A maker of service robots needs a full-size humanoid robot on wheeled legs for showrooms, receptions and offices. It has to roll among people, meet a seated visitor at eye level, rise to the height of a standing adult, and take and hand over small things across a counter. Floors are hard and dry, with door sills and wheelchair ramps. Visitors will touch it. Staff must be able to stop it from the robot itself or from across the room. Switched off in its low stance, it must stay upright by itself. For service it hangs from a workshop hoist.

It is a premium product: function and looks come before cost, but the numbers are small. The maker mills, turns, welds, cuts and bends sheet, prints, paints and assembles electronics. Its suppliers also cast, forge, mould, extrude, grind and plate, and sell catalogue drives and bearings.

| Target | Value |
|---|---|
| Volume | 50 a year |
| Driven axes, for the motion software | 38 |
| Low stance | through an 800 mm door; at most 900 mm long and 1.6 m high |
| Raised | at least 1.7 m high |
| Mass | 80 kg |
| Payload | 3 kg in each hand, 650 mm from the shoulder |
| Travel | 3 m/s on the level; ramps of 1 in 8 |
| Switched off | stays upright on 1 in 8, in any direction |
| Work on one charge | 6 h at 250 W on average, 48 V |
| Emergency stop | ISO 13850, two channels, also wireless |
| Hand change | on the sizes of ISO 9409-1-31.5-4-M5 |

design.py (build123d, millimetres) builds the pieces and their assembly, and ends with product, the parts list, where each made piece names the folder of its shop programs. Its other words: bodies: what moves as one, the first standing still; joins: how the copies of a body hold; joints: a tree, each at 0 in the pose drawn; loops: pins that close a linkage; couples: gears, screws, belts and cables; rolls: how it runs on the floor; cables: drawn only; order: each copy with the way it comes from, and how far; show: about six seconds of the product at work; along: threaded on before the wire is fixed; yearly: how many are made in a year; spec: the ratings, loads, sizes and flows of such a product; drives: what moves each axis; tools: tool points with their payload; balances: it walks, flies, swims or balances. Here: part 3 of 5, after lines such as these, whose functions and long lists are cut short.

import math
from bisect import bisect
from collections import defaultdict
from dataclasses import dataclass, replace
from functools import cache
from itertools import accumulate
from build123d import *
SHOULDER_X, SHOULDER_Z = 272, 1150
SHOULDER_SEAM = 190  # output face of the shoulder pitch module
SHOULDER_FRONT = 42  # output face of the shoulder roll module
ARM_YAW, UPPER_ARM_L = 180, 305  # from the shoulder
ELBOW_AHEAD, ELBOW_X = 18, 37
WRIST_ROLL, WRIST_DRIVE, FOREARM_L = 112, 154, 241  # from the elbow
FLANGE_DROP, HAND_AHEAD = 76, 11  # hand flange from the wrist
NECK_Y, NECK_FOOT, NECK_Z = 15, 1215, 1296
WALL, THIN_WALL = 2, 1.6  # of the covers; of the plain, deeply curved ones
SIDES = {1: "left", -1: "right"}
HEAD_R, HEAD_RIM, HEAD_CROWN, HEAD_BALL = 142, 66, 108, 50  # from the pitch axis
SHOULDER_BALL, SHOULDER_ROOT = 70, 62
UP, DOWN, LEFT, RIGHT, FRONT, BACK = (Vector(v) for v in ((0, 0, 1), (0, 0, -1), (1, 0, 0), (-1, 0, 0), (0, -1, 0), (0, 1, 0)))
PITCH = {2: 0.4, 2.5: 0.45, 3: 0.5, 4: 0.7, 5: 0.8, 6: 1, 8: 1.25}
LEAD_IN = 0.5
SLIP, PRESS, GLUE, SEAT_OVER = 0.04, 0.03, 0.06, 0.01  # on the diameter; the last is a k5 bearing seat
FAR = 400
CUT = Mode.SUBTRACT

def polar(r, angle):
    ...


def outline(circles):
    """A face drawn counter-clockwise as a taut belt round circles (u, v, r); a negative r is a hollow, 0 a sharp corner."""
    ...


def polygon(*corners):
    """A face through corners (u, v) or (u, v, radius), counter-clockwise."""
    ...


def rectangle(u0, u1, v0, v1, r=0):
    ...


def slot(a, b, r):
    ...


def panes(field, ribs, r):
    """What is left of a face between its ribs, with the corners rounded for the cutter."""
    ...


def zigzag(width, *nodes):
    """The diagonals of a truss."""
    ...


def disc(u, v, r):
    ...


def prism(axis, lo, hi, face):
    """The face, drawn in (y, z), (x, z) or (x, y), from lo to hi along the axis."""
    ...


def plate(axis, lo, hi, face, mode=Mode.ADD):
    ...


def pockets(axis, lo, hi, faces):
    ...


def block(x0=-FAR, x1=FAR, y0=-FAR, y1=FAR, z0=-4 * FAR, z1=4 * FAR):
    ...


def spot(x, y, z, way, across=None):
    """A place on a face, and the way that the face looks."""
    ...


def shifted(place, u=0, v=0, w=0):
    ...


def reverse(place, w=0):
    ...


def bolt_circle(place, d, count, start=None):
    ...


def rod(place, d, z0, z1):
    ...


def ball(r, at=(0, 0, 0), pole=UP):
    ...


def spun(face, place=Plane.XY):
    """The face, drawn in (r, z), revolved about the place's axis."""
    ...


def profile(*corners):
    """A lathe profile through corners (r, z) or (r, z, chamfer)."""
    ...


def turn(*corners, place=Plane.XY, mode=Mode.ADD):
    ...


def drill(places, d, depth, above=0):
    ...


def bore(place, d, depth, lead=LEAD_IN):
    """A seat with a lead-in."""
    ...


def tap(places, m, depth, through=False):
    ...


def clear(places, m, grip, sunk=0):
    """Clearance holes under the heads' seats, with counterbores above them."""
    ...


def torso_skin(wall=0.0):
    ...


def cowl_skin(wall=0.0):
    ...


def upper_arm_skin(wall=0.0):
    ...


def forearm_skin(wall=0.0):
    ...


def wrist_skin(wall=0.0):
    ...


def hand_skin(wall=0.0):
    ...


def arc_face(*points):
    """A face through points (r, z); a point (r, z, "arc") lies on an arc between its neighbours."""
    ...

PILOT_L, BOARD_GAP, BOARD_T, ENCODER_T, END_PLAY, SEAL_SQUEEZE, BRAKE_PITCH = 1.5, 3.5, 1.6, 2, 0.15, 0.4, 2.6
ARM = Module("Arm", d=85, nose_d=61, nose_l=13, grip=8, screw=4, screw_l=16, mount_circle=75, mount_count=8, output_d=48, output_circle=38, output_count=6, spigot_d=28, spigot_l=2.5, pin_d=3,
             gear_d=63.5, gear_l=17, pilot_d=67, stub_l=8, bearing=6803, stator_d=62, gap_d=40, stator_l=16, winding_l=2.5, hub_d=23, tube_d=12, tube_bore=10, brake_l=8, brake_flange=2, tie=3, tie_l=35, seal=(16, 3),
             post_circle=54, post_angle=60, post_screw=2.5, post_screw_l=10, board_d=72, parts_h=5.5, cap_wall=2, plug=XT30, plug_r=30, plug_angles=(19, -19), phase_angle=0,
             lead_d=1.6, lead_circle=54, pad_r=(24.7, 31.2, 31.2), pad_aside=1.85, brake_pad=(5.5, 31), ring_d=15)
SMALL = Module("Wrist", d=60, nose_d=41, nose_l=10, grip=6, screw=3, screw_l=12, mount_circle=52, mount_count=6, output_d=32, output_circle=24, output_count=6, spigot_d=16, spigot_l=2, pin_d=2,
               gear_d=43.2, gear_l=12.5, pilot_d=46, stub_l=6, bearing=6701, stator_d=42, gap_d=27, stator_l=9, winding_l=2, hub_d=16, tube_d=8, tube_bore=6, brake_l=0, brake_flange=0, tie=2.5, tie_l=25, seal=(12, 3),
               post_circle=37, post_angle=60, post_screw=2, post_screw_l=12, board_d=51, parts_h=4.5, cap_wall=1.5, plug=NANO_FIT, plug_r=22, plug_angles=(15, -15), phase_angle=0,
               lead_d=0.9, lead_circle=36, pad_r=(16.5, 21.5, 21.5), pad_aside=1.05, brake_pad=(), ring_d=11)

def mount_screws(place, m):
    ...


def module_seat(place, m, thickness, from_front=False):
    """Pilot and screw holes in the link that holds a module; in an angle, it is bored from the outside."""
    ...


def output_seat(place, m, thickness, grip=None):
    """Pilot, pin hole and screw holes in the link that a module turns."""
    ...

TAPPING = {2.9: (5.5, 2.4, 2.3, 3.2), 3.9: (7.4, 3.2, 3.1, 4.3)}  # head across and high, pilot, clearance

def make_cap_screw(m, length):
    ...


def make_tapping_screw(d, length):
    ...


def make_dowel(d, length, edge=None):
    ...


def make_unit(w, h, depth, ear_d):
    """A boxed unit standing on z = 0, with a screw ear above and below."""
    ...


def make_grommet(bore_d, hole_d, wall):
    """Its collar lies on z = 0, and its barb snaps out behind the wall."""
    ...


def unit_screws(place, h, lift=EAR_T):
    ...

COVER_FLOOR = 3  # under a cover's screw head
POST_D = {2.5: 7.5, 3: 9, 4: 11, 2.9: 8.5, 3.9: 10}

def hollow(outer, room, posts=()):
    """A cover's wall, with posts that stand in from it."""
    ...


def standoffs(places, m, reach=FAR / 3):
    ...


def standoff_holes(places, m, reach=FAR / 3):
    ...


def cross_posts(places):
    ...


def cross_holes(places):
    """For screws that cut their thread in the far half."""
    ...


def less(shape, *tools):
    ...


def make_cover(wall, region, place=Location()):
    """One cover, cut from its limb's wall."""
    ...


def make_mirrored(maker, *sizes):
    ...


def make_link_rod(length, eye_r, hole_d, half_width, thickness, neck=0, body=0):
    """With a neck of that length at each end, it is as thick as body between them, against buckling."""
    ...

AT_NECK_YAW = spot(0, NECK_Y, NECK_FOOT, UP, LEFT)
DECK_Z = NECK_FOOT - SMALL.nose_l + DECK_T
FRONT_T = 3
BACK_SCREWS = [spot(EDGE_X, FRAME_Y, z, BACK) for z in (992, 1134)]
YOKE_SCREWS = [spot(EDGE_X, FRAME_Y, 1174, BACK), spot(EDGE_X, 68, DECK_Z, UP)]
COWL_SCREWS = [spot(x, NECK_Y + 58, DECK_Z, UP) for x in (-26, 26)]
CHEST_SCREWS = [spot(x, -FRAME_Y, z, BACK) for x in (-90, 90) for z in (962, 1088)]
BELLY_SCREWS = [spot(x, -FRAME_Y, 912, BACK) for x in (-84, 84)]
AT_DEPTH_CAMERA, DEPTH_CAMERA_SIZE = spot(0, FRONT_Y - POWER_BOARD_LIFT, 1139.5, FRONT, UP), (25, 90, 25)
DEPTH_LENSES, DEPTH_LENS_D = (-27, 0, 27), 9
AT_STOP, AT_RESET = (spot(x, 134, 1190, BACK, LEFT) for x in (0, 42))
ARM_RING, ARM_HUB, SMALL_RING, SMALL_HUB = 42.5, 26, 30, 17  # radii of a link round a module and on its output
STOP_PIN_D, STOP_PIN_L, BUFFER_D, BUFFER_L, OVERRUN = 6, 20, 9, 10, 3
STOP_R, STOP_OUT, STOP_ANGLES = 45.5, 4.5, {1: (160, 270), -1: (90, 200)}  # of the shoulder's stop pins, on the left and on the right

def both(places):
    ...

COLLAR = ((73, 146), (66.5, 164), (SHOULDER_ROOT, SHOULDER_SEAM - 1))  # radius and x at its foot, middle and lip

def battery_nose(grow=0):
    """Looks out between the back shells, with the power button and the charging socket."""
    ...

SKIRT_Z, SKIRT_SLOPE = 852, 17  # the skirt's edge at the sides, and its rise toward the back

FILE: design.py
SKIRT_LEVEL, SKIRT_APRON = -70, -100  # it stays level this far forward, to pass over the hip roll modules, and drops again by here
CHEST_SEAM_Y, NECK_HOLE_R = 12, 84
YOKE_SEAM = (1148, 800)  # lowest point and radius of the seam across the chest
BELLY = (957, 164)  # top and radius of the belly panel's arch
BEVEL_W, BEVEL_DEPTH, BEVEL_SPAN = 15, 1, 60  # of the band above the arch, which runs out so many degrees to each side
CREASES = ((65, 950), (92, 1145))  # x and z of the ends of the chest's two creases
BACK_JOINS = [spot(x, CHEST_SEAM_Y, z, BACK) for x, z in ((180, 965), (168, 1055))]
BELLY_SEAM_X, BELLY_VENTS, BELLY_VENT_W = 88, (856, 871), 140


def skirt_cut():
    edge = lambda y: (y, SKIRT_Z + y * math.tan(math.radians(SKIRT_SLOPE)))
    return prism("x", -FAR, FAR, polygon((-FAR, 600), (FAR, 600), edge(FAR), (*edge(0), 60), (SKIRT_LEVEL, SKIRT_Z, 30), (*edge(SKIRT_APRON), 40), edge(-FAR)))


def yoke_region():
    return rod(spot(0, 0, sum(YOKE_SEAM), BACK, UP), 2 * YOKE_SEAM[1], -FAR, FAR)


def belly_region(grow=0):
    return rod(spot(0, 0, BELLY[0] - BELLY[1], FRONT, DOWN), 2 * (BELLY[1] + grow), 0, FAR)

def belly_bevel():
    """What is cut off the chest above the arch."""
    def on_skin(r, angle):
        z, x = polar(r, angle)
        return torso_skin().find_intersection_points(Axis((x, -FAR, BELLY[0] - BELLY[1] + z), BACK))[0]

    sections = []
    for angle in range(-BEVEL_SPAN, BEVEL_SPAN + 1, 10):
        fade = (angle / BEVEL_SPAN) ** 2
        (inner, normal), (outer, _) = (on_skin(r, angle) for r in (BELLY[1], BELLY[1] + BEVEL_W * (1 - fade / 2)))
        low = inner + BACK * (BEVEL_DEPTH * (1 - 1.6 * fade ** 2) / abs(normal.Y))
        a, b = low + (low - outer) * 0.1, outer + (outer - low) * 0.3 + FRONT * (0.4 * fade)
        sections.append(Wire.make_polygon([a, b, b + FRONT * 20, a + FRONT * 20]))
    return Solid.make_loft(sections)


def window_region(grow=0):
    return prism("y", -FAR, 0, arc_face((-97 - grow, 1140 - grow), (0, 1129 - grow, "arc"), (97 + grow, 1140 - grow), (117 + grow, 1166), (-117 - grow, 1166)))


def chest_posts(places):
    return [rod(p, POST_D[3.9], -FAR / 4, -FRONT_T) for p in places]


def chest_pilots(places):
    return [rod(p, TAPPING[3.9][2], -FRONT_T - 13, 0) for p in places]


@cache
def torso_wall():
    screws = both(BACK_SCREWS + YOKE_SCREWS)
    (r0, x0), (r1, x1), (r2, x2) = COLLAR
    shoulders = [spun(profile((0, 120), (r0 + 1, 120), (r0 + 1, x0), (r1 + 1.5, x1), (r2 + 2, x2), (r2 + 2, 220), (0, 220)), spot(0, 0, SHOULDER_Z, LEFT * side, DOWN)) for side in SIDES]
    vents = [prism("y", 60, FAR, slot((side * 100, z), (side * 140, z), 2.5)) for side in SIDES for z in range(985, 1060, 12)]
    neck = rod(spot(0, NECK_Y, DECK_Z - 8, UP, BACK), 2 * NECK_HOLE_R, 0, 100)
    wall = hollow(torso_skin(), torso_skin(WALL), standoffs(screws, 4) + chest_posts(CHEST_SCREWS) + cross_posts(both(BACK_JOINS)))
    return less(wall, skirt_cut(), [neck, *shoulders, *vents, battery_nose(1)], standoff_holes(screws, 4) + chest_pilots(CHEST_SCREWS) + cross_holes(both(BACK_JOINS)))


def make_chest_yoke():
    wall = torso_wall()
    for place, hole, nut, seat in ((AT_STOP, 22.3, 34, 42), (AT_RESET, 16.2, 24, 24)):
        wall = less(wall.fuse(rod(place, seat + 5, -14, 0)), [rod(place, hole, -30, 30), rod(place, nut, -30, -4)], rod(place, seat, 0, 30))
    return make_cover(wall, yoke_region())


# The chest and its window are wider than their printers, so they are drawn across the diagonal.
ACROSS_BED, ACROSS_VAT = Rot(0, 0, 45), Rot(0, 45, 0)


def make_chest_shell():
    (x0, z0), (x1, z1) = CREASES
    field = prism("y", -FAR, 0, polygon((-x0, z0 - 30), (x0, z0 - 30), (x0, z0), (x1, z1), (-x1, z1), (-x0, z0))).cut(torso_skin(0.5))  # each crease is a low step
    return make_cover(less(torso_wall(), yoke_region(), [belly_region(), window_region()], field, belly_bevel()), block(y1=CHEST_SEAM_Y), ACROSS_BED)


def make_back_shell():
    return make_cover(less(torso_wall(), yoke_region()), block(x0=0, y0=CHEST_SEAM_Y))


def make_chest_window():
    """The depth camera looks out through its slot."""
    z, reach = AT_DEPTH_CAMERA.origin.Z, DEPTH_LENSES[-1] + 6
    return make_cover(less(torso_wall(), yoke_region().translate((0, 0, -0.1)), prism("y", -FAR, 0, slot((-reach, z), (reach, z), 6))), window_region(-0.1), ACROSS_VAT)


def make_belly_panel():
    """Set back by one wall behind the chest's arch."""
    seams = [block(x - 0.5, x + 0.5, y1=0).cut(torso_skin(WALL + 0.9)) for x in (-BELLY_SEAM_X, BELLY_SEAM_X)]
    vents = [prism("y", -FAR, 0, slot((-BELLY_VENT_W / 2, z), (BELLY_VENT_W / 2, z), 3)) for z in BELLY_VENTS]
    wall = hollow(torso_skin(WALL + 0.2), torso_skin(2 * WALL + 0.2), chest_posts(BELLY_SCREWS))
    return make_cover(less(wall, skirt_cut(), seams, vents + chest_pilots(BELLY_SCREWS)), belly_region(3))


def make_neck_cowl():
    posts = [rod(p, POST_D[3], 0, 70) for p in COWL_SCREWS]
    wall = less(hollow(cowl_skin(), cowl_skin(THIN_WALL), posts), block(z1=DECK_Z), standoff_holes(COWL_SCREWS, 3))
    return make_cover(wall, rod(spot(0, NECK_Y, DECK_Z - 5, UP, BACK), 2 * NECK_HOLE_R - 1, 0, 100))


# ---------------------------------------------------------------- Neck and head
AT_NECK_PITCH = spot(31, NECK_Y, NECK_Z, LEFT, BACK)
AT_HEAD = spot(AT_NECK_PITCH.origin.X, 0, 0, LEFT, BACK)
DECK_SEAT, HEAD_DECK_T, BOWL_RIM, BAND_LOW, GUIDE_R = 46, 3, 52, 57, 127
HEAD_DECK_SCREWS = [spot(x, y, DECK_SEAT + HEAD_DECK_T, UP) for x, y in ((-4, -11), (-4, 11), (18, 0))]
BOWL_SCREWS = bolt_circle(Plane.XY.offset(DECK_SEAT + HEAD_DECK_T), 150, 4)
HEAD_SCREWS = bolt_circle(reverse(Plane.XY, BOWL_RIM), 228, 4)
HEAD_CAMERAS = [spot(*polar(92, a), DECK_SEAT + HEAD_DECK_T, UP, (*polar(1, a), 0)) for a in (0, 90, 180, 270)]
CAMERA_SIZE = (20, 24, 20)
AT_RADIO, RADIO_SIZE = spot(46, 0, DECK_SEAT + HEAD_DECK_T, UP, LEFT), (30, 50, 12)


def make_neck_yoke():
    inner = AT_NECK_PITCH.origin.X - SMALL.nose_l
    outer, top = inner + SMALL.grip, NECK_FOOT + SMALL.grip
    with BuildPart() as yoke:
        plate("z", NECK_FOOT, top, outline([(0, NECK_Y, SMALL_HUB), (outer, NECK_Y - SMALL_HUB, 0), (outer, NECK_Y + SMALL_HUB, 0)]))
        plate("x", inner, outer, outline([(NECK_Y, NECK_Z, SMALL_RING), (NECK_Y - 34, NECK_Z - 42, -20), (NECK_Y - SMALL_HUB, top, 0), (NECK_Y - SMALL_HUB, NECK_FOOT, 0),
                                          (NECK_Y + SMALL_HUB, NECK_FOOT, 0), (NECK_Y + SMALL_HUB, top, 0), (NECK_Y + 34, NECK_Z - 42, -20)]))
        output_seat(AT_NECK_YAW, SMALL, SMALL.grip)
        module_seat(AT_NECK_PITCH, SMALL, SMALL.grip)
    return yoke.part


def make_head_bracket():
    inner = AT_HEAD.origin.X
    outer = inner + SMALL.grip
    with BuildPart() as bracket:
        plate("x", inner, outer, outline([(0, 0, SMALL_HUB), (SMALL_HUB, DECK_SEAT, 0), (-SMALL_HUB, DECK_SEAT, 0)]))
        plate("z", DECK_SEAT - 6, DECK_SEAT, polygon((-10, -SMALL_HUB, 5), (outer, -SMALL_HUB), (outer, SMALL_HUB), (-10, SMALL_HUB, 5)))
        output_seat(AT_HEAD, SMALL, SMALL.grip)
        tap([p.offset(-HEAD_DECK_T) for p in HEAD_DECK_SCREWS], 3, 6, through=True)
    return bracket.part


def make_camera_deck():
    tapped = [*(p for place in HEAD_CAMERAS for p in unit_screws(place, CAMERA_SIZE[1], 0)), *unit_screws(AT_RADIO, RADIO_SIZE[1], 0)]
    with BuildPart() as deck:
        add(rod(Plane.XY, 208, DECK_SEAT, DECK_SEAT + HEAD_DECK_T))
        pockets("z", DECK_SEAT, DECK_SEAT + HEAD_DECK_T, panes(disc(0, 0, 80), [disc(0, 0, 22), rectangle(0, FAR, -38, 38), *(slot((0, 0), (2 * p.origin.X, 2 * p.origin.Y), 6) for p in BOWL_SCREWS)], 6))
        clear(HEAD_DECK_SCREWS + BOWL_SCREWS, 3, HEAD_DECK_T)
        tap(tapped, 2, HEAD_DECK_T, through=True)
    return deck.part


def make_head_camera():
    unit = make_unit(*CAMERA_SIZE, 2).solid()
    with BuildPart() as camera:
        add(unit)
        add(rod(spot(0, 0, (BAND_LOW + HEAD_RIM) / 2 - DECK_SEAT - HEAD_DECK_T, LEFT), 8, 0, 41))  # the lens reaches to just behind the band
    return camera.part


def make_head_bowl():
    """A cone on a ball, which turns in the neck cowl."""
    r = HEAD_BALL
    outer = spun(arc_face((0, -r), (*polar(r, -45), "arc"), (r, 0), (84, 26, "arc"), (130, BOWL_RIM - 1), (130, BOWL_RIM), (0, BOWL_RIM)))
    room = spun(arc_face((0, THIN_WALL - r), (*polar(r - THIN_WALL, -45), "arc"), (r - THIN_WALL, 1), (83.1, 27.4, "arc"), (127.5, BOWL_RIM + 0.5), (0, BOWL_RIM + 0.5)))
    posts = [*(rod(p, POST_D[2.9], -60, -HEAD_DECK_T) for p in BOWL_SCREWS), *cross_posts(HEAD_SCREWS)]
    with BuildPart() as bowl:
        add(hollow(outer, room, posts))
        plate("z", -r, -10, disc(0, 0, 43) + rectangle(-38, 0, 0, 27.5, 2), CUT)  # it goes over the neck's module, and the notch over its plugs
        drill([p.offset(-HEAD_DECK_T) for p in BOWL_SCREWS], TAPPING[2.9][2], 13)
        add(cross_holes(HEAD_SCREWS), mode=CUT)
    return bowl.part


def make_light_guide():
    with BuildPart() as guide:
        turn((GUIDE_R, BOWL_RIM), (130, BOWL_RIM), (136, BAND_LOW - 1), (136, BAND_LOW), (GUIDE_R, BAND_LOW))
    return guide.part


def make_head_band():
    """Smoke-tinted clear acrylic, polished and of one thickness: the cameras look through it."""
    side, wall = [(136.5, BAND_LOW), (136.5, BAND_LOW + 1.5), (HEAD_R - 1, HEAD_RIM - 1.5), (HEAD_R - 1, HEAD_RIM)], 2.8
    with BuildPart() as band:
        turn(*side, *((r - wall, z) for r, z in side[::-1]))
    return band.part


def make_head_top():
    outer = spun(arc_face((0, HEAD_RIM), (HEAD_R, HEAD_RIM), (HEAD_R, HEAD_RIM + 2), (74, 97.5, "arc"), (0, HEAD_CROWN)))
    room = spun(arc_face((0, HEAD_RIM - 1), (HEAD_R - 4, HEAD_RIM - 1), (HEAD_R - 4, HEAD_RIM + 1.5), (73.6, 95.9, "arc"), (0, HEAD_CROWN - THIN_WALL)))
    with BuildPart() as top:
        add(hollow(outer, room, cross_posts(HEAD_SCREWS)))
        add([rod(p, POST_D[2.9] + 1, BOWL_RIM - HEAD_RIM - 1, 0) for p in HEAD_SCREWS])
        add(cross_holes(HEAD_SCREWS), mode=CUT)
    return top.part


# ---------------------------------------------------------------- Arms; below the shoulder, left and right are built alike
AT_YOKE = spot(SHOULDER_SEAM - SHOULDER_X, 0, 0, LEFT, BACK)
AT_SHOULDER_ROLL = spot(0, -SHOULDER_FRONT, 0, FRONT, DOWN)
AT_ARM_YAW, AT_COLUMN = (spot(0, 0, -ARM_YAW, DOWN, way) for way in (RIGHT + BACK, LEFT))
AT_ELBOW = spot(ELBOW_X, -ELBOW_AHEAD, -UPPER_ARM_L, LEFT, BACK)
AT_FOREARM = spot(ELBOW_X, 0, 0, LEFT, UP)
AT_WRIST_ROLL, AT_WRIST_FRAME = (spot(0, 0, -WRIST_ROLL, DOWN, LEFT.rotate(Axis.Z, angle)) for angle in (-60, 0))
AT_WRIST_DRIVE = spot(31, 0, -WRIST_DRIVE, LEFT, BACK)
AT_WRIST_YAW = spot(0, -6.5, 0, FRONT, LEFT.rotate(Axis.Y, 120))
SHOULDER_CAP_SCREWS = [spot(AT_YOKE.origin.X + 6, 32, z, BACK) for z in (-14, 14)]
SHOULDER_CAP_SEAM, SHOULDER_GROOVE = 6, 37  # the groove rings the outer end of the ball
AT_SHOULDER_BUFFER = spot(AT_YOKE.origin.X, 0, STOP_R, RIGHT)
SHOULDER_CAP_JOINS = [spot(x, SHOULDER_CAP_SEAM, z, BACK) for x, z in ((-46, -44), (-46, 44), (51, 0))]
UPPER_LINK_T, FOREARM_LINK_T, COLUMN_GRIP = 18, 10, 52
TUBE_TOP, TUBE_D, TUBE_WALL, TUBE_FLANGE, TUBE_FLANGE_R, TUBE_PILOT, TUBE_CIRCLE, LINK_RING_T = -92, 90, 2, 6, 53, 2, 98, 16  # the upper arm's tube, and the ring that it hangs on
TUBE_SCREWS = bolt_circle(spot(0, 0, TUBE_TOP - TUBE_FLANGE, DOWN, LEFT), TUBE_CIRCLE, 8)
TUBE_DOWEL = spot(0, -TUBE_CIRCLE / 2, TUBE_TOP, DOWN)
FOREARM_WAY_D, FUSE_D, FUSE_L = 3, 6, 20
AT_FOREARM_FUSE, FOREARM_WAY = spot(ELBOW_X + FOREARM_LINK_T - FOREARM_WAY_D, 0, -26, LEFT, DOWN), -47
UPPER_COVER_SCREWS = [spot(x, y, -s, FRONT) for x, y, s in ((-14, -54, 50), (14, -54, 50), (0, -44.5, 171))]
UPPER_COVER_SEAM = 6
UPPER_COVER_JOINS = [spot(x, UPPER_COVER_SEAM, -s, BACK) for x in (-1, 1) for x, s in ((51 * x, 120), (34 * x, 194))]
FOREARM_COVER_SCREWS = [spot(ELBOW_X + FOREARM_LINK_T, y, -s, LEFT) for y, s in ((12, 40), (-8, 85))]
FOREARM_COVER_JOINS, FORK_X = [spot(0, y, -88, RIGHT) for y in (-35, 35)], 33
FORK_DEPTHS = (56, 40)  # of the fork's U below the elbow, in front and behind
ELBOW_TOP, ELBOW_UNDER, ELBOW_CHEEK, ELBOW_BEVEL = -246, -259, (FORK_X - 1, -14), 9  # the bridge under the neck: its heights, the front corner of its ends, and the drop of their bevels
SLEEVE_T, SLEEVE_PLAY, SLEEVE_END = 1.2, 0.15, -FORK_X - 3
SLEEVE_SCREW = spot(-ARM_HUB, 0, ELBOW_TOP - 7, RIGHT)
LINER = ((-43, -58.5), (-26.5, -38))  # from under the fork's edge up to the sleeve: y and z
LINER_SCREWS = [spot(ELBOW_X + FOREARM_LINK_T, -14, z, LEFT) for z in (-42, -54)]


def make_shoulder_yoke():
    inner, seat = AT_YOKE.origin.X, ARM.nose_l - SHOULDER_FRONT
    with BuildPart() as yoke:
        plate("x", inner, inner + 12, outline([(seat - ARM.grip, -ARM_HUB, 0), (24, 8 - ARM_HUB, 8), (24, ARM_HUB - 8, 8), (0, STOP_R, 6), (-19, ARM_HUB + 8, -8), (seat - ARM.grip, ARM_HUB, 0)]))
        plate("y", seat - ARM.grip, seat + 8, outline([(0, 0, ARM_RING), (inner + 12, ARM_HUB, 0), (inner, ARM_HUB, 0), (inner, -ARM_HUB, 0), (inner + 12, -ARM_HUB, 0)]))
        pockets("y", seat, seat + 8, [disc(0, 0, ARM_RING + 1), rectangle(14 - ARM_RING, FAR, -FAR, FAR)])
        output_seat(AT_YOKE, ARM, 12)
        module_seat(AT_SHOULDER_ROLL, ARM, ARM.grip)
        tap(SHOULDER_CAP_SCREWS, 3, 7)
        drill([AT_SHOULDER_BUFFER], 4 - 0.02, 12)
    return yoke.part


@cache
def shoulder_wall():
    axis = spot(0, 0, 0, LEFT, FRONT)
    root, flat = AT_YOKE.origin.X + 0.5, SHOULDER_FRONT - 1

    def skin(t):
        face = arc_face((0, root - t), (SHOULDER_ROOT - t, root - t), (58.5 - t, -58, "arc"), polar(SHOULDER_BALL - t, -28), (*polar(SHOULDER_BALL - t, 30), "arc"), (0, SHOULDER_BALL - t))
        return spun(face, axis).cut(rod(spot(0, t - flat, 0, FRONT), 148 + 2 * t, 0, 40))

    wall = hollow(skin(0), skin(WALL), standoffs(SHOULDER_CAP_SCREWS, 3) + cross_posts(SHOULDER_CAP_JOINS))
    groove = block(SHOULDER_GROOVE - 0.5, SHOULDER_GROOVE + 0.5, y0=2 - flat).cut(ball(SHOULDER_BALL - 0.8, pole=LEFT))
    return less(wall, groove, rod(AT_SHOULDER_ROLL, 84, -6, 10), standoff_holes(SHOULDER_CAP_SCREWS, 3) + cross_holes(SHOULDER_CAP_JOINS))


def make_shoulder_cap(front):
    return make_cover(shoulder_wall(), block(y1=SHOULDER_CAP_SEAM) if front else block(y0=SHOULDER_CAP_SEAM))


def make_upper_arm_link():
    """A short, thick prong in front of the shoulder's ball, on a ring for the tube."""
    front, top = -SHOULDER_FRONT - UPPER_LINK_T, TUBE_TOP + LINK_RING_T
    foot = outline([(0, 0, TUBE_FLANGE_R), (-ARM_HUB - 1, front, 0), (ARM_HUB + 1, front, 0)])
    with BuildPart() as link:
        plate("y", front, -SHOULDER_FRONT, outline([(0, 0, ARM_HUB), (-ARM_HUB - 8.5, top + 8.5, -8.5), (-TUBE_FLANGE_R, top, 0), (-TUBE_FLANGE_R, TUBE_TOP, 0), (TUBE_FLANGE_R, TUBE_TOP, 0), (TUBE_FLANGE_R, top, 0), (ARM_HUB + 8.5, top + 8.5, -8.5)]))
        plate("z", TUBE_TOP, ARM_HUB + 1, foot, Mode.INTERSECT)
        plate("z", TUBE_TOP, top, foot)
        add(block(y1=front + 4, z0=-ARM_HUB - 6), mode=CUT)  # under the cover's narrow top
        drill([Plane.XY.offset(top)], TUBE_D - 8, LINK_RING_T)
        bore(spot(0, 0, TUBE_TOP, DOWN), TUBE_D, TUBE_PILOT + 0.5)
        output_seat(AT_SHOULDER_ROLL, ARM, UPPER_LINK_T)
        plate("y", front, front + 8, slot((0, -10), (0, -60), 3.5), CUT)  # way for the harness
        plate("y", front, -SHOULDER_FRONT, slot((0, -55), (0, -69), 4.5), CUT)
        drill(UPPER_COVER_SCREWS[:2], POST_D[3] + 1, 0, UPPER_LINK_T)
        tap(UPPER_COVER_SCREWS[:2], 3, 8)
        tap([p.offset(-TUBE_FLANGE) for p in TUBE_SCREWS], 4, 11)
        drill([TUBE_DOWEL], 4 - 0.02, 8)
    return link.part


def make_upper_arm_tube_blank():
    r, seat, pilot = TUBE_D / 2, ARM.nose_l - ARM_YAW, (TUBE_D - SLIP) / 2
    with BuildPart() as blank:
        turn((ARM.nose_d / 2, seat - ARM.grip), (r, seat - ARM.grip, 0.3), (r, TUBE_TOP - TUBE_FLANGE), (TUBE_FLANGE_R, TUBE_TOP - TUBE_FLANGE, 0.3), (TUBE_FLANGE_R, TUBE_TOP, 0.3), (pilot, TUBE_TOP),
             (pilot, TUBE_TOP + TUBE_PILOT, LEAD_IN), (r - TUBE_WALL, TUBE_TOP + TUBE_PILOT, LEAD_IN), (r - TUBE_WALL, seat), (ARM.nose_d / 2, seat, LEAD_IN))
    return blank.part


def make_upper_arm_tube():
    """It carries the arm's bending round the yaw module, which stands on its floor."""
    lug = UPPER_COVER_SCREWS[2]
    with BuildPart() as tube:
        add(make_upper_arm_tube_blank())
        add(block(y1=lug.origin.Y, z1=lug.origin.Z + POST_D[3] / 2 + 0.5), mode=CUT)
        clear(mount_screws(AT_ARM_YAW, ARM), ARM.screw, ARM.grip)
        clear(TUBE_SCREWS, 4, TUBE_FLANGE)
        drill([reverse(TUBE_DOWEL)], 4 + SLIP, TUBE_FLANGE)
        tap([lug], 3, 8)
    return tube.part


def panel_region(grow=0):
    return prism("y", -FAR, 0, outline([(0, -10, 28 + grow), (0, -100, 32 + grow), (0, -164, 30 + grow), (0, -100, 32 + grow)]))


@cache
def upper_arm_wall():
    """Scooped round the shoulder, which leaves a prong in front of it."""
    scoop = ball(SHOULDER_BALL + 3, pole=BACK).fuse(rod(spot(0, 0, 0, RIGHT), 2 * SHOULDER_ROOT + 5, 0, 120).rotate(Axis.Y, -13), block(z0=-40), rod(spot(0, 0, 0, BACK), 2 * SHOULDER_BALL, -50, 0)).cut(block(y1=-SHOULDER_FRONT - 1))
    root = rod(spot(0, 0, 0, RIGHT), 2 * SHOULDER_ROOT + 5, 72, 120).rotate(Axis.Y, -13)
    wall = hollow(upper_arm_skin(), upper_arm_skin(WALL), standoffs(UPPER_COVER_SCREWS, 3) + cross_posts(UPPER_COVER_JOINS))
    return less(wall, panel_region().cut(upper_arm_skin(0.9)), scoop, root, standoff_holes(UPPER_COVER_SCREWS, 3) + cross_holes(UPPER_COVER_JOINS))


def make_upper_arm_cover(front):
    return make_cover(upper_arm_wall(), block(y1=UPPER_COVER_SEAM) if front else block(y0=UPPER_COVER_SEAM))


PANEL_MAGNETS, MAGNET_D, MAGNET_T = [p.offset(COVER_FLOOR + 3) for p in UPPER_COVER_SCREWS], 5, 2


def make_upper_arm_panel():
    """Hides the cover's screws. Its pegs stand in their wells, and a magnet on each peg holds to the screw's head."""
    notches = [prism("y", -FAR, 0, slot((-6, -s), (6, -s), 1.2)) for s in (-6, 178)]
    return make_cover(less(hollow(upper_arm_skin(-0.7), upper_arm_skin(0.8), [rod(p, MAGNET_D, MAGNET_T, 20) for p in PANEL_MAGNETS]), notches), panel_region(-0.3))


def elbow_neck(side, inset=0):
    """The plan of the bridge from the neck to one end of the drum."""
    x, y = ELBOW_CHEEK
    corners = [(side * (x - inset), y + inset, 0), (side * (x - inset), ARM_HUB - inset, 0)]
    return outline([(0, 0, ARM_HUB - inset), *corners[::side]])


def elbow_bevel(side, inset=0):
    x, top = ELBOW_CHEEK[0] - inset, ELBOW_TOP - inset
    corners = [(side * (ARM_HUB + 0.5 - inset), top), (side * x, top - ELBOW_BEVEL), (side * FAR, top - ELBOW_BEVEL), (side * FAR, top)]
    return prism("y", -FAR, FAR, polygon(*corners[::side]))


def make_elbow_link():
    """The black neck under the upper arm, and the ring that holds the elbow module."""
    inner, (outer, front) = ELBOW_X - ARM.nose_l, ELBOW_CHEEK
    with BuildPart() as link:
        turn((0, ELBOW_TOP), (ARM_HUB, ELBOW_TOP), (ARM_HUB, -228), (ARM.output_d / 2, -228), (ARM.output_d / 2, -ARM_YAW), (0, -ARM_YAW))
        plate("z", ELBOW_UNDER, ELBOW_TOP, elbow_neck(1))
        plate("x", inner, outer, outline([(-ELBOW_AHEAD, -UPPER_ARM_L, ARM_RING), (ARM_HUB, ELBOW_UNDER, 0), (front - 5, ELBOW_UNDER, 0)]))
        add(elbow_bevel(1), mode=CUT)
        output_seat(AT_COLUMN, ARM, -ARM_YAW - ELBOW_UNDER, COLUMN_GRIP)
        module_seat(AT_ELBOW, ARM, ARM.grip)
        tap([SLEEVE_SCREW], 3, 7)
    return link.part


def make_elbow_sleeve():
    """The smooth drum in the forearm's fork. It slides over the module, and its hood covers the cable on its way from the neck."""
    axis, end, r, under = spot(0, -ELBOW_AHEAD, -UPPER_ARM_L, LEFT), ELBOW_X - ARM.nose_l - 0.2, ARM.d / 2 + SLEEVE_PLAY, ELBOW_UNDER - 0.2
    hood, room = (prism("z", -UPPER_ARM_L, ELBOW_TOP - t, elbow_neck(-1, t) + elbow_neck(1, t)).cut(elbow_bevel(-1, t)) for t in (0, SLEEVE_T))
    with BuildPart() as sleeve:
        add(hollow(hood, room, standoffs([SLEEVE_SCREW], 3)))
        add(rod(axis, 2 * (r + SLEEVE_T), SLEEVE_END, end))
        add([rod(axis, 2 * r, -FAR, FAR), block(x0=end), rod(Plane.XY, 2 * ARM_HUB, under, 0)], mode=CUT)
        add([block(x0=-8, z0=under), block(x0=-17, y1=0, z0=under)], mode=CUT)  # the hood's walls end bluntly at the neck
        plate("x", -FAR, FAR, rectangle(-5, 5, ELBOW_UNDER - 14, ELBOW_UNDER - 1, 1), CUT)  # way for the cable
        add(standoff_holes([SLEEVE_SCREW], 3), mode=CUT)
    return sleeve.part


def make_elbow_liner():
    """Closes the fork under the drum, against fingers and dirt."""
    outer = ELBOW_X + FOREARM_LINK_T
    with BuildPart() as liner:
        plate("x", SLEEVE_END, outer, slot(*LINER, WALL / 2))
        plate("x", outer, outer + WALL, outline([(*LINER[0], WALL / 2), *((p.origin.Y, p.origin.Z, 4.5) for p in LINER_SCREWS[::-1]), (*LINER[1], WALL / 2)]))
        clear([p.offset(WALL) for p in LINER_SCREWS], 3, WALL)
    return make_cover(liner.part, forearm_skin(WALL + 0.8))


def make_forearm_link():
    outer, seat, half = ELBOW_X + FOREARM_LINK_T, SMALL.nose_l - WRIST_ROLL, 20
    ear = [(outer, half, 0), (ELBOW_X, half + 6.5, -6.5), (26.5, 27.5, 3), (*polar(SMALL_RING + 6.6, 61), -6.5)]  # meets the wrist's buffer
    with BuildPart() as link:
        plate("x", ELBOW_X, outer, outline([(0, 0, ARM_HUB), (-half, seat, 0), (-half, seat - SMALL.grip, 0), (half, seat - SMALL.grip, 0), (half, seat, 0)]))
        plate("z", seat - SMALL.grip, seat, outline([(0, 0, SMALL_RING), *((x, -y, r) for x, y, r in ear[::-1]), *ear]))
        plate("x", SMALL_RING + 1, ELBOW_X, polygon((-half, seat - 1), (half, seat - 1), (half, seat), (6, seat, 8.5), (6, FOREARM_WAY - 5, 5), (-6, FOREARM_WAY - 5, 5), (-6, seat, 8.5), (-half, seat)))  # rib
        output_seat(AT_FOREARM, ARM, FOREARM_LINK_T)
        plate("x", outer - FOREARM_WAY_D, outer, slot((0, -10), (0, FOREARM_WAY + 4), 3.5), CUT)  # way for the harness and its fuse
        plate("x", ELBOW_X, outer, slot((0, FOREARM_WAY + 6), (0, FOREARM_WAY), 4), CUT)
        module_seat(AT_WRIST_ROLL, SMALL, SMALL.grip, from_front=True)
        tap(FOREARM_COVER_SCREWS + LINER_SCREWS, 3, FOREARM_LINK_T, through=True)
    return link.part


def make_inline_fuse():
    with BuildPart() as fuse:
        plate("x", -FUSE_L / 2, FUSE_L / 2, rectangle(-FUSE_D / 2, FUSE_D / 2, 0, FUSE_D, 1))
    return fuse.part


def pad_region(grow=0):
    return prism("y", -FAR, 0, slot((0, -92), (0, -124), 18 + grow))


@cache
def forearm_wall():
    front, rear = (prism("y", -FAR, reach, slot((0, FORK_X - depth), (0, FAR), FORK_X)) for reach, depth in zip((0, FAR), FORK_DEPTHS))  # the fork
    wall = hollow(forearm_skin(), forearm_skin(WALL), standoffs(FOREARM_COVER_SCREWS, 3) + cross_posts(FOREARM_COVER_JOINS))
    return less(wall, pad_region().cut(forearm_skin(0.9)), rear, front, standoff_holes(FOREARM_COVER_SCREWS, 3) + cross_holes(FOREARM_COVER_JOINS))


def make_forearm_cover(driven):
    return make_cover(forearm_wall(), block(x0=0) if driven else block(x1=0))


def make_forearm_pad():
    return make_cover(less(forearm_skin(-0.5), forearm_skin(0.8)), pad_region(-0.3))


PRONG_X, PRONG_T, PRONG_GRIP, FRAME_T, WRIST_ARCH_R = 44, 5, 3, 10, 37
WRIST_CRANK_R, WRIST_PIN_D, WRIST_ROD_T, WRIST_PLAY, WRIST_PIN_HEAD = 27, 8, 4, 0.2, (10, 1)
E_CLIP = (6, 12, 0.7)  # DIN 6799: groove, outside, thickness
TRUNNION_D, TRUNNION_L, TRUNNION_SEAT, TRUNNION_BUSH = 10, 16, 7, (12, 9)  # the bush: outside and length
LUG_X = AT_WRIST_DRIVE.origin.X + SMALL.grip
PRONG_BOSS = LUG_X + END_PLAY / 2 + 1  # behind the flange of its bush
PRONG_SCREWS = [spot(PRONG_X + PRONG_GRIP, y, -WRIST_ROLL - FRAME_T / 2, LEFT) for y in (-8, 0, 8)]
PRONG_DOWELS = [spot(PRONG_X, y, -WRIST_ROLL - FRAME_T / 2, LEFT) for y in (-15.5, 15.5)]  # they line the bushes up, and take the roll's torque
WRIST_COVER_SCREWS = [spot(PRONG_X + PRONG_T, 0, -s, LEFT) for s in (172, 210)]
WRIST_BUFFERS = [spot(*polar(SMALL_RING + 1 + BUFFER_D / 2, way * 150.5), -WRIST_ROLL, UP) for way in SIDES]
WRIST_BANDS = ((116, 121), (128, 133), (153, 155))
WRIST_BROW = (205, 42)  # centre, from the elbow, and radius of the sunk field above the arch


def make_wrist_frame():
    inner, under, half = AT_WRIST_DRIVE.origin.X - SMALL.nose_l, -WRIST_ROLL - FRAME_T, 24
    with BuildPart() as frame:
        plate("z", under, -WRIST_ROLL, rectangle(-PRONG_X, PRONG_X, -half, half, 2))
        plate("x", inner, inner + SMALL.grip, outline([(0, -WRIST_DRIVE, SMALL_RING), (half, under, 0), (-half, under, 0)]))
        output_seat(AT_WRIST_FRAME, SMALL, FRAME_T)
        pockets("z", under, under + FRAME_T - SMALL.grip, zigzag(8, (-4, 0), (-24, 0), (-29, 7)))  # way for the harness
        module_seat(AT_WRIST_DRIVE, SMALL, SMALL.grip, from_front=True)
        tap([p.offset(-PRONG_GRIP) for p in both(PRONG_SCREWS)], 3, 8)
        drill(both(PRONG_DOWELS), 4 - 0.02, 8)
        drill(WRIST_BUFFERS, STOP_PIN_D - 0.02, FRAME_T)
    return frame.part


def make_wrist_prong():
    outer = spot(PRONG_X + PRONG_T, 0, -FOREARM_L, LEFT)
    with BuildPart() as prong:
        plate("x", PRONG_X, PRONG_X + PRONG_T, outline([(0, -FOREARM_L, 12), (16, -WRIST_ROLL - 4, 4), (-16, -WRIST_ROLL - 4, 4)]))
        pockets("x", PRONG_X, PRONG_X + PRONG_T, [outline([(0, -140, 10), (0, -156, 9)]), outline([(0, -187, 7), (0, -196, 6)])])
        add(rod(outer, TRUNNION_BUSH[0] + 4.4, PRONG_BOSS - outer.origin.X, -PRONG_T))
        bore(reverse(outer, PRONG_BOSS - outer.origin.X), TRUNNION_BUSH[0], FAR, 0.3)
        clear(PRONG_SCREWS, 3, PRONG_GRIP, PRONG_T)
        drill([reverse(p) for p in PRONG_DOWELS], 4 + SLIP / 2, PRONG_T)
        tap(WRIST_COVER_SCREWS, 3, PRONG_T, through=True)
    return prong.part


def wrist_pin_seat(back):
    """The pin is pressed in from the back, where its head is sunk."""
    bore(back.offset(-WRIST_PIN_HEAD[1]), WRIST_PIN_D, SMALL.grip, 0.3)
    drill([back], WRIST_PIN_HEAD[0] + 0.5, WRIST_PIN_HEAD[1])


def make_wrist_cradle():
    seat, lug, inner = AT_WRIST_YAW.origin.Y + SMALL.nose_l, 8, LUG_X - SMALL.grip
    corners = [(sx * 32, sz * (lug + 3), -3) for sx, sz in ((1, 1), (-1, 1), (-1, -1), (1, -1))]
    with BuildPart() as cradle:
        plate("y", seat - SMALL.grip, seat, outline([(LUG_X, lug, 0), corners[0], (0, 0, SMALL_RING), corners[1], (-LUG_X, lug, 0), (-LUG_X, -lug, 0), corners[2], (0, 0, SMALL_RING), corners[3], (LUG_X, -lug, 0)]))
        add([block(24, LUG_X, -lug, seat, -lug, lug), block(-LUG_X, -24, -lug, seat, -lug, lug), block(-LUG_X, -inner, 0, lug, -lug, lug)])
        plate("x", inner, LUG_X, outline([(0, -lug, 0), (WRIST_CRANK_R, 0, lug), (0, lug, 0)]))
        module_seat(AT_WRIST_YAW, SMALL, SMALL.grip)
        for side in SIDES:
            bore(lug_face := spot(side * LUG_X, 0, 0, LEFT * side), TRUNNION_D - 0.02, TRUNNION_SEAT, 0.3)
            turn((0, -1.8), (TRUNNION_D / 2 - 0.07, 0), (0, 0), place=lug_face.offset(-TRUNNION_SEAT), mode=CUT)  # the drill's point
        wrist_pin_seat(spot(inner, WRIST_CRANK_R, 0, RIGHT))
    return cradle.part


def make_wrist_crank():
    with BuildPart() as crank:
        plate("z", 0, SMALL.grip, outline([(0, 0, SMALL_HUB), (WRIST_CRANK_R, 0, 7.5)]))
        output_seat(Plane.XY, SMALL, SMALL.grip, 2.9)
        wrist_pin_seat(spot(WRIST_CRANK_R, 0, 0, DOWN))
    return crank.part


def make_wrist_rod():
    return make_link_rod(FOREARM_L - WRIST_DRIVE, 6.5, WRIST_PIN_D + PRESS + 0.05, 4.5, WRIST_ROD_T)


WRIST_GROOVE = SMALL.grip + WRIST_ROD_T + 2 * WRIST_PLAY  # from the top of the pin's head


def make_wrist_pin():
    """The top of its head is z = 0; an E-clip keeps the rod on it."""
    r, (head_d, head_h), groove, end = (WRIST_PIN_D + PRESS) / 2, WRIST_PIN_HEAD, E_CLIP[0] / 2, WRIST_GROOVE + E_CLIP[2] + 0.05
    with BuildPart() as pin:
        turn((0, 0), (head_d / 2, 0, 0.2), (head_d / 2, head_h), (r, head_h, 0.2), (r, WRIST_GROOVE), (groove, WRIST_GROOVE), (groove, end), (r, end), (r, end + 1.3, 0.3), (0, end + 1.3))
    return pin.part

# The maker's own hand flange, on the sizes of ISO 9409-1-31.5-4-M5 (flange 40, bolt circle 31.5, spigot 20, pin 5); its threads are in the hand, so that the screws are reached from above.
FLANGE_D, FLANGE_CIRCLE, FLANGE_SPIGOT, FLANGE_T, STEM_W, STEM_T = 40, 31.5, 20, 7, 17, 9
HAND_SCREWS, HAND_DOWEL = bolt_circle(Plane.XY.offset(FLANGE_T), FLANGE_CIRCLE, 4), spot(0, -FLANGE_CIRCLE / 2, 0, UP)

AT_DISC, DISC_SCREW_R = spot(0, AT_WRIST_YAW.origin.Y - STEM_T, 0, FRONT, LEFT), 20


def make_wrist_bracket():
    back, top, half = AT_WRIST_YAW.origin.Y, FLANGE_T - FLANGE_DROP, STEM_W / 2
    flange = spot(0, -HAND_AHEAD, -FLANGE_DROP, UP, LEFT)
    with BuildPart() as bracket:
        plate("y", back - STEM_T, back, outline([(0, 0, SMALL_HUB), (-half - 6, -18, -6), (-half - 6, top + 6, -6), (-half - 6, top, 0), (half + 6, top, 0), (half + 6, top + 6, -6), (half + 6, -18, -6)]))
        add(rod(flange, FLANGE_D + 4, 0, FLANGE_T))
        output_seat(AT_WRIST_YAW, SMALL, STEM_T)
        tap([shifted(AT_DISC, 0, -DISC_SCREW_R)], 2, 5)
        bore(reverse(flange), FLANGE_SPIGOT, 3)
        clear(bolt_circle(flange.offset(FLANGE_T), FLANGE_CIRCLE, 4), 5, FLANGE_T)
        drill([shifted(flange, *HAND_DOWEL.origin + UP * FLANGE_T)], 5 + SLIP, FLANGE_T)
    return bracket.part


def make_wrist_disc():
    with BuildPart() as disc:
        add(spun(polygon((0, 0), (SMALL_RING, 0), (SMALL_RING, 4, 2), (0, 4))))
        add(rod(Plane.XY, SMALL.spigot_d - 0.4, -2, 0))
        clear([spot(0, -DISC_SCREW_R, 1.8, UP)], 2, 1.8, 3)
    return disc.part


@cache
def wrist_wall():
    screws = both(WRIST_COVER_SCREWS)
    bands = [less(block(z0=-to, z1=-start), wrist_skin(0.8), *([pad_region(2)] if to < 140 else [])) for start, to in WRIST_BANDS]
    arch = prism("y", -FAR, FAR, slot((0, 2 - FOREARM_L), (0, -FAR), WRIST_ARCH_R))
    rear_arch = prism("y", 0, FAR, slot((0, 16 - FOREARM_L), (0, -FAR), LUG_X + 1))
    pin_way = prism("y", 15, FAR, rectangle(0, PRONG_X + 1.5, -FAR, 6 - FOREARM_L, 6))  # for the lower end of the wrist's rod
    brow = prism("y", -FAR, -25, slot((0, -WRIST_BROW[0]), (0, -FAR), WRIST_BROW[1])).cut(wrist_skin(0.8))
    wall = hollow(wrist_skin(), wrist_skin(WALL), standoffs(screws, 3))
    return less(wall, bands, brow, pad_region().cut(wrist_skin(0.9)), arch, rear_arch, pin_way, standoff_holes(screws, 3))


def make_wrist_cover(driven):
    return make_cover(wrist_wall(), block(x0=0) if driven else block(x1=0))


# ---------------------------------------------------------------- Hands. A finger is drawn along x with its back toward +y
KNUCKLE_Z, FINGER_PITCH, PHALANX_L, FINGER_R = -146, 21, 45, 7.5
FINGERS = ("index", "middle", "ring", "little")
TONGUE, CHEEKS, FINGER_SLOT = 2.5, (-7.3, 9.7), (-2.8, 5.2)
FINGER_MIDDLE = sum(CHEEKS) / 2
LEVER, COUPLER_FOOT, COUPLER_TIP = polar(11, 135), polar(7, 225), polar(7, 135)
ACTUATOR_EYE, BASE_UNDER, BASE_SCREWS_X = (-66, 10), -8, (-50, -22)
COUPLER_L = math.dist(COUPLER_FOOT, (PHALANX_L + COUPLER_TIP[0], COUPLER_TIP[1]))
COUPLER_PIN_D, FINGER_BUSH_D, PIN_TIGHT, PIN_FREE = 2.5, 4.5, -0.02, 0.04
PALM_T = 6
PALM_X = BASE_UNDER - PALM_T
THUMB_AT, THUMB_SWING, THUMB_BEND, THUMB_CURL = (-20.5, -8, -62), 30, 5, 35  # the angles as it stands: round the swing's axis, at its knuckle and at its outer joint
THUMB_ROOT, THUMB_HUB_R, THUMB_HUB_Y, THUMB_NOSE = 17, 5.5, (-7, 11.5), 5  # its knuckle from the swing's axis; the hub's ends along that axis, and half its width at the knuckle
THUMB_LEVER, THUMB_FOOT = polar(9, 57), polar(4.8, 255)  # on the hub: the pins of the actuator's rod and of the coupler
THUMB_JOINT, THUMB_JOINT_R, THUMB_ROOT_R = (56, 7), 8.5, 8.3  # of the first phalanx; the outer joint's pin holds the actuator too
THUMB_SLOT, THUMB_BACK = (-5.3, 7.6), 14  # the sides and the floor of its channel
THUMB_TIP_LEVER, THUMB_PAD = polar(6, 158), ((10, -7.5), (29.5, -5))
THUMB_FIRST = Rot(0, 0, -THUMB_BEND)
THUMB_LAST = THUMB_FIRST * Pos(*THUMB_JOINT) * Rot(0, 0, -THUMB_CURL)
THUMB_COUPLER = (THUMB_LAST * Pos(*THUMB_TIP_LEVER)).position - Vector(THUMB_FOOT)
THUMB_AXLE_D, THUMB_BUSH_D, THUMB_ARM_T, THUMB_PLAY, SERVO_FLAT = 5, 7, 5, 0.15, 2
THUMB_GAP = THUMB_HUB_Y[1] - THUMB_HUB_Y[0] + 2 * THUMB_PLAY  # between the arms of the bracket
AT_THUMB_BRACKET = Vector(THUMB_AT) + UP * (sum(THUMB_HUB_Y) / 2)
BRACKET_SCREWS = [spot(PALM_X - 10.5, THUMB_AT[1] + 10, AT_THUMB_BRACKET.Z + z, RIGHT) for z in (-7, 7)]
SERVO_TOP, SET_SCREW_Y = AT_THUMB_BRACKET.Z - THUMB_GAP / 2 - THUMB_ARM_T - 0.35, -3.5
SERVO_SCREWS = [spot(PALM_X - 13, 0, z, RIGHT) for z in (-85, -103)]
AT_HAND_BOARD, HAND_BOARD_SIZE = spot(BASE_UNDER, 0, -50, LEFT, UP), (28, 30, 10)
HAND_BACK_SCREWS = [spot(BASE_UNDER, 0, z, LEFT) for z in (-79.5, -126)]
HAND_PALM_SCREWS = [spot(PALM_X, y, -112, RIGHT) for y in (-FINGER_PITCH, FINGER_PITCH)]
PALM_WAY, PALM_HOLE = spot(BASE_UNDER, 13, -70, LEFT), 6.5  # of the thumb's leads
HAND_SEAM, CUFF_WAY = -11, 24


def finger_place(k, side=1):
    """Knuckle k in the hand's frame; the same finger serves both hands."""
    return Plane((0, (k - 1.5) * FINGER_PITCH, KNUCKLE_Z), x_dir=DOWN, z_dir=FRONT * side)


def thumb_place(side):
    """The thumb's knuckle in the hand's frame; the same thumb serves both hands."""
    way = FRONT.rotate(Axis.Z, -side * THUMB_SWING)
    return Plane(Vector(side * THUMB_AT[0], *THUMB_AT[1:]) + way * THUMB_ROOT, x_dir=way, z_dir=way.cross(UP))


def finger_screws(place, grip):
    return [Plane(place.from_local_coords((x, BASE_UNDER - grip, 0)), z_dir=-place.y_dir) for x in BASE_SCREWS_X]


def pin_holes(points, d):
    drill([spot(*at, CHEEKS[1], UP) for at in points], d, CHEEKS[1] - CHEEKS[0])


def make_palm():
    with BuildPart() as palm:
        turn((0, -14), (FLANGE_D / 2, -14), (FLANGE_D / 2, 0), ((FLANGE_SPIGOT - SLIP) / 2, 0), ((FLANGE_SPIGOT - SLIP) / 2, 2.5), (0, 2.5))
        plate("x", PALM_X, BASE_UNDER, polygon((-14, -14), (-14, -24, 8), (-24, -44, 8), (-39, -76, 8), (-39, KNUCKLE_Z + 12, 3), (39, KNUCKLE_Z + 12, 3), (39, -76, 8), (24, -44, 8), (14, -24, 8), (14, -14)))
        tap([p.offset(-FLANGE_T) for p in HAND_SCREWS], 5, 10)
        drill([HAND_DOWEL], 5 - 0.02, 8)
        clear([p for k in range(len(FINGERS)) for p in finger_screws(finger_place(k), 3.4)], 2.5, 3.4, PALM_T - 3.4)
        tap([p.offset(-13) for p in SERVO_SCREWS] + unit_screws(AT_HAND_BOARD, HAND_BOARD_SIZE[1], 0), 2, PALM_T, through=True)
        drill([PALM_WAY], PALM_HOLE, PALM_T)
        tap(HAND_BACK_SCREWS + HAND_PALM_SCREWS + [p.offset(-10.5) for p in BRACKET_SCREWS], 2.5, PALM_T, through=True)
    return palm.part


@cache
def hand_wall():
    screws = HAND_BACK_SCREWS + HAND_PALM_SCREWS
    thumb = block(x1=HAND_SEAM, y1=9, z0=SERVO_TOP - 3, z1=THUMB_AT[2] + 18)
    wall = hollow(hand_skin(), hand_skin(WALL), standoffs(screws, 2.5))
    return less(wall, [thumb, rod(spot(0, 0, -CUFF_WAY, BACK), 7, 0, 60)], standoff_holes(screws, 2.5))


def make_hand_cover(back):
    """The seam steps to the middle at the cuff, so that both halves pass the flange."""
    far = FAR if back else -FAR
    seam = [(far, 10), (0, 10), (0, -32), (HAND_SEAM, -43), (HAND_SEAM, -200), (far, -200)]
    return make_cover(hand_wall(), prism("y", -FAR, FAR, polygon(*(seam if back else seam[::-1]))))


def make_finger_base():
    with BuildPart() as base:
        plate("z", -TONGUE, TONGUE, outline([(ACTUATOR_EYE[0] - 4, BASE_UNDER, 0), (-12, BASE_UNDER, 0), (*COUPLER_FOOT, 2.8), (0, 0, 4), (-12, 7, -6), (-59, 4, -3), (*ACTUATOR_EYE, 4)]))
        pin_holes([(0, 0)], FINGER_BUSH_D + PIN_TIGHT)
        pin_holes([ACTUATOR_EYE], 3 + PIN_TIGHT)
        pin_holes([COUPLER_FOOT], COUPLER_PIN_D + PIN_TIGHT)
        tap(finger_screws(Plane.XY, 0), 2.5, 6)
    return base.part


def make_finger_proximal():
    with BuildPart() as finger:
        plate("z", *CHEEKS, outline([(0, 0, FINGER_R), (PHALANX_L, 0, FINGER_R), (8, FINGER_R + 6, -6), (*LEVER, 3.5)]))
        plate("z", *FINGER_SLOT, polygon((-20, -20), (70, -20), (70, 20), (29, 20), (29, 5.2), (13, 5.2), (13, 20), (-20, 20)), CUT)
        pin_holes([(0, 0), (PHALANX_L, 0), LEVER], 3 + PIN_TIGHT)
    return finger.part


def make_finger_tip():
    start = FINGER_R + 0.7
    with BuildPart() as tip:
        plate("z", CHEEKS[0] + 0.5, CHEEKS[1] - 0.5, outline([(start, FINGER_R, 0), (start, -FINGER_R, 0), (*PAD[0], 0), (*PAD[1], 0), (43, -12, 4.5), (18, -4, 11)]))
        plate("z", -TONGUE, TONGUE, outline([(0, 0, 4.5), (start, -FINGER_R, 0), (start, FINGER_R, 0), (*COUPLER_TIP, 2.7)]))
        pin_holes([(0, 0)], FINGER_BUSH_D + PIN_TIGHT)
        pin_holes([COUPLER_TIP], COUPLER_PIN_D + PIN_TIGHT)
    return tip.part


PAD = ((22, -9), (40, -16))  # ends of the flat that carries the rubber pad
PAD_L, PAD_T = math.dist(*PAD) - 1, 2


def pad_place(ends, z):
    a, b = (Vector(*end, z) for end in ends)
    return Plane((a + b) / 2, x_dir=b - a, z_dir=(b - a).cross(UP))


def make_finger_pad():
    with BuildPart() as pad:
        plate("z", 0, PAD_T, rectangle(-PAD_L / 2, PAD_L / 2, -7, 7, 3))
    return pad.part


def make_thumb_proximal():
    """A channel over the thumb's actuator and coupler, open toward the palm."""
    (x, y), r = THUMB_JOINT, THUMB_JOINT_R
    with BuildPart() as thumb:
        plate("z", *CHEEKS, outline([(0, 0, THUMB_ROOT_R), (x, y, r), (2, y + r - 6, 6)]))
        plate("z", *THUMB_SLOT, rectangle(-FAR, FAR, -FAR, THUMB_BACK), CUT)
        plate("y", y, FAR, rectangle(x - 8.5, FAR, *THUMB_SLOT, 3.2), CUT)  # for the tip's lever
        pin_holes([(0, 0), THUMB_JOINT], 3 + PIN_TIGHT)
    return thumb.part


def make_thumb_tip():
    start = THUMB_JOINT_R + 0.7
    with BuildPart() as tip:
        plate("z", CHEEKS[0] + 0.5, CHEEKS[1] - 0.5, outline([(start, FINGER_R, 0), (start, -FINGER_R, 0), (*THUMB_PAD[0], 0), (*THUMB_PAD[1], 0), (30, -0.4, 4.5), (16, -6.5, 14)]))
        plate("z", -TONGUE, TONGUE, outline([(0, 0, 4.5), (start, -FINGER_R, 0), (start, FINGER_R, 0), (*THUMB_TIP_LEVER, 2.6)]))
        pin_holes([(0, 0)], FINGER_BUSH_D + PIN_TIGHT)
        pin_holes([THUMB_TIP_LEVER], COUPLER_PIN_D + PIN_TIGHT)
    return tip.part


def make_coupler(length):
    with BuildPart() as coupler:
        plate("z", 0, 2, outline([(0, 0, 2.4), (3.5, -4.6, -3), (length - 3.5, -4.6, -3), (length, 0, 2.4), (length - 3.5, 4.6, -3), (3.5, 4.6, -3)]))
        pin_holes([(0, 0), (length, 0)], COUPLER_PIN_D + PIN_FREE)
    return coupler.part


def make_thumb_hub():
    """In the thumb's frame. Its barrel swings in the bracket, on the servo's shaft below and a pin above; its nose carries the knuckle, and its fork holds the actuator's rod."""
    (low, high), r, gap = THUMB_HUB_Y, THUMB_HUB_R, TONGUE + 0.3
    with BuildPart() as hub:
        plate("z", -r, r, outline([(-THUMB_ROOT - r, low, 0), (0, low + 4.5, 4.5), (*THUMB_LEVER, high - THUMB_LEVER[1]), (-THUMB_ROOT - r, high, 0)]))
        plate("y", low, high, outline([(-THUMB_ROOT, 0, r), (-10, -THUMB_NOSE, 0), (FAR, -THUMB_NOSE, 0), (FAR, THUMB_NOSE, 0), (-10, THUMB_NOSE, 0)]), Mode.INTERSECT)
        pockets("y", 4.2, high, [slot((-3, 0), (FAR, 0), gap)])
        pockets("y", low, high, [slot((3.6 + gap, 0), (FAR, 0), gap)])
        pin_holes([(0, 0)], FINGER_BUSH_D + PIN_TIGHT)
        pin_holes([THUMB_LEVER], 3 + PIN_TIGHT)
        pin_holes([THUMB_FOOT], COUPLER_PIN_D + PIN_TIGHT)
        drill([spot(-THUMB_ROOT, low, 0, FRONT)], THUMB_AXLE_D + 0.02, 8)
        drill([spot(-THUMB_ROOT, high, 0, BACK)], THUMB_AXLE_D + PIN_TIGHT, 7.5)
        tap([spot(-THUMB_ROOT, SET_SCREW_Y, r, UP)], 3, 2 * r, through=True)  # the set screw goes in from either side
    return hub.part


def make_thumb_bracket():
    """Round the swing's axis, with its foot on the palm; the right hand takes it upside down."""
    foot, half = PALM_X - THUMB_AT[0], THUMB_GAP / 2 + THUMB_ARM_T
    with BuildPart() as bracket:
        plate("z", -half, half, polygon((-5.5, -5.5, 5.4), (foot, -5.5), (foot, 13.5), (foot - 10.5, 13.5), (foot - 10.5, 6.4, 4.5), (-5.5, 3.9, 3)))
        add(block(y1=THUMB_HUB_R + 1, z0=-THUMB_GAP / 2, z1=THUMB_GAP / 2), mode=CUT)
        drill([spot(0, 0, half, UP)], THUMB_BUSH_D - 0.01, 2 * half)
        clear([spot(*(p.origin - AT_THUMB_BRACKET), RIGHT) for p in BRACKET_SCREWS], 2.5, 10.5)
    return bracket.part


ACTUATOR_L = math.dist(ACTUATOR_EYE, LEVER)


def make_actuator_case(start, end, deep):
    """Its forked eye is at the origin; its body runs from start to end, and its rod goes so deep into it."""
    with BuildPart() as case:
        plate("x", start, end, rectangle(-5, 5, -5, 5, 2))
        for z0, z1 in ((-5, -2.7), (2.7, 5)):
            plate("z", z0, z1, outline([(0, 0, 3), (start + 1, -3, 0), (start + 1, 3, 0)]))
        pin_holes([(0, 0)], 3 + PIN_FREE)
        drill([spot(end, 0, 0, LEFT)], 4 + 0.06, deep)
    return case.part


def make_actuator_rod(length):
    """Its eye is at the origin."""
    with BuildPart() as push:
        add(rod(spot(0, 0, 0, RIGHT), 4, 2, length))
        add(rod(Plane.XY, 6.2, -TONGUE, TONGUE))
        pin_holes([(0, 0)], 3 + PIN_FREE)
    return push.part


def make_servo_case():
    with BuildPart() as servo:
        plate("z", SERVO_TOP - 34, SERVO_TOP, rectangle(PALM_X - 13, PALM_X, -16, 8, 1))
        drill([spot(*THUMB_AT[:2], SERVO_TOP, UP)], 5 + 0.06, 8)
        clear(SERVO_SCREWS, 2, 13)
    return servo.part


def make_servo_shaft():
    """From the servo's top face; its flat looks along +x."""
    with BuildPart() as shaft:
        add(rod(Plane.XY, THUMB_AXLE_D, -8, 12.5))
        add(block(x0=SERVO_FLAT, z0=6), mode=CUT)
    return shaft.part


# ---------------------------------------------------------------- Bill of materials
PIECES, MAKERS = {}, {}
AL6061, AL7075, STEEL = "aluminium 6061-T6", "aluminium 7075-T6", "alloy steel 42CrMo4"
BLACK_ANODISED, SILVER, GRAPHITE, BLACK = "#1d1e22 anodised aluminium", "#a9adb5 paint", "#34373d paint", "#17181b plastic"


def made(name, material, finish, maker, *sizes, **words):
    PIECES[name] = {"folder": name.lower().replace(" ", "_"), "material": material, "finish": finish, **words}
    MAKERS[name] = (maker, sizes)


def made_pair(name, material, finish, maker, *sizes):
    made(f"Left {name}", material, finish, maker, *sizes)
    made(f"Right {name}", material, finish, make_mirrored, maker, *sizes)


def bought(name, label, maker, *sizes, **words):
    PIECES[name] = {"bought": label, **words}
    MAKERS[name] = (maker, sizes)
    return name


@cache
def piece(name):
    maker, sizes = MAKERS[name]
    return maker(*sizes)


def tapped(places, m, depth):
    """The threads of a bought unit."""
    return [{"male": False, "d": m, "pitch": PITCH[m], "from": p.origin, "to": p.offset(-depth).origin} for p in places]


def cap_screw(m, length):
    """Bought with a thread-locking patch (DIN 267-28)."""
    return bought(f"Screw M{m}x{length}", f"ISO4762 M{m}x{length}", make_cap_screw, m, length, finish="blackened steel")


def tapping_screw(d, length):
    return bought(f"Tapping screw {d}x{length}", f"TAPPING {d}x{length}", make_tapping_screw, d, length, finish="blackened steel")


def dowel(d, length):
    return bought(f"Pin {d}x{length}", f"ISO2338 {d}x{length}", make_dowel, d, length)


def stop_pin(d, length):
    return bought(f"Stop pin {d}x{length}", f"hardened dowel pin {d} m6 x {length}, ISO 8734", make_dowel, d, length, grams=round(0.0062 * d * d * length, 1), material="hardened steel", finish="steel")


def grommet(bore_d, hole_d, wall):
    return bought(f"Grommet {hole_d}x{wall}", f"cable grommet, bore {bore_d}, for a {hole_d} hole in a {wall} wall", make_grommet, bore_d, hole_d, wall, grams=round(hole_d * (wall + 5) / 130, 1), material="rubber EPDM", finish="black rubber")
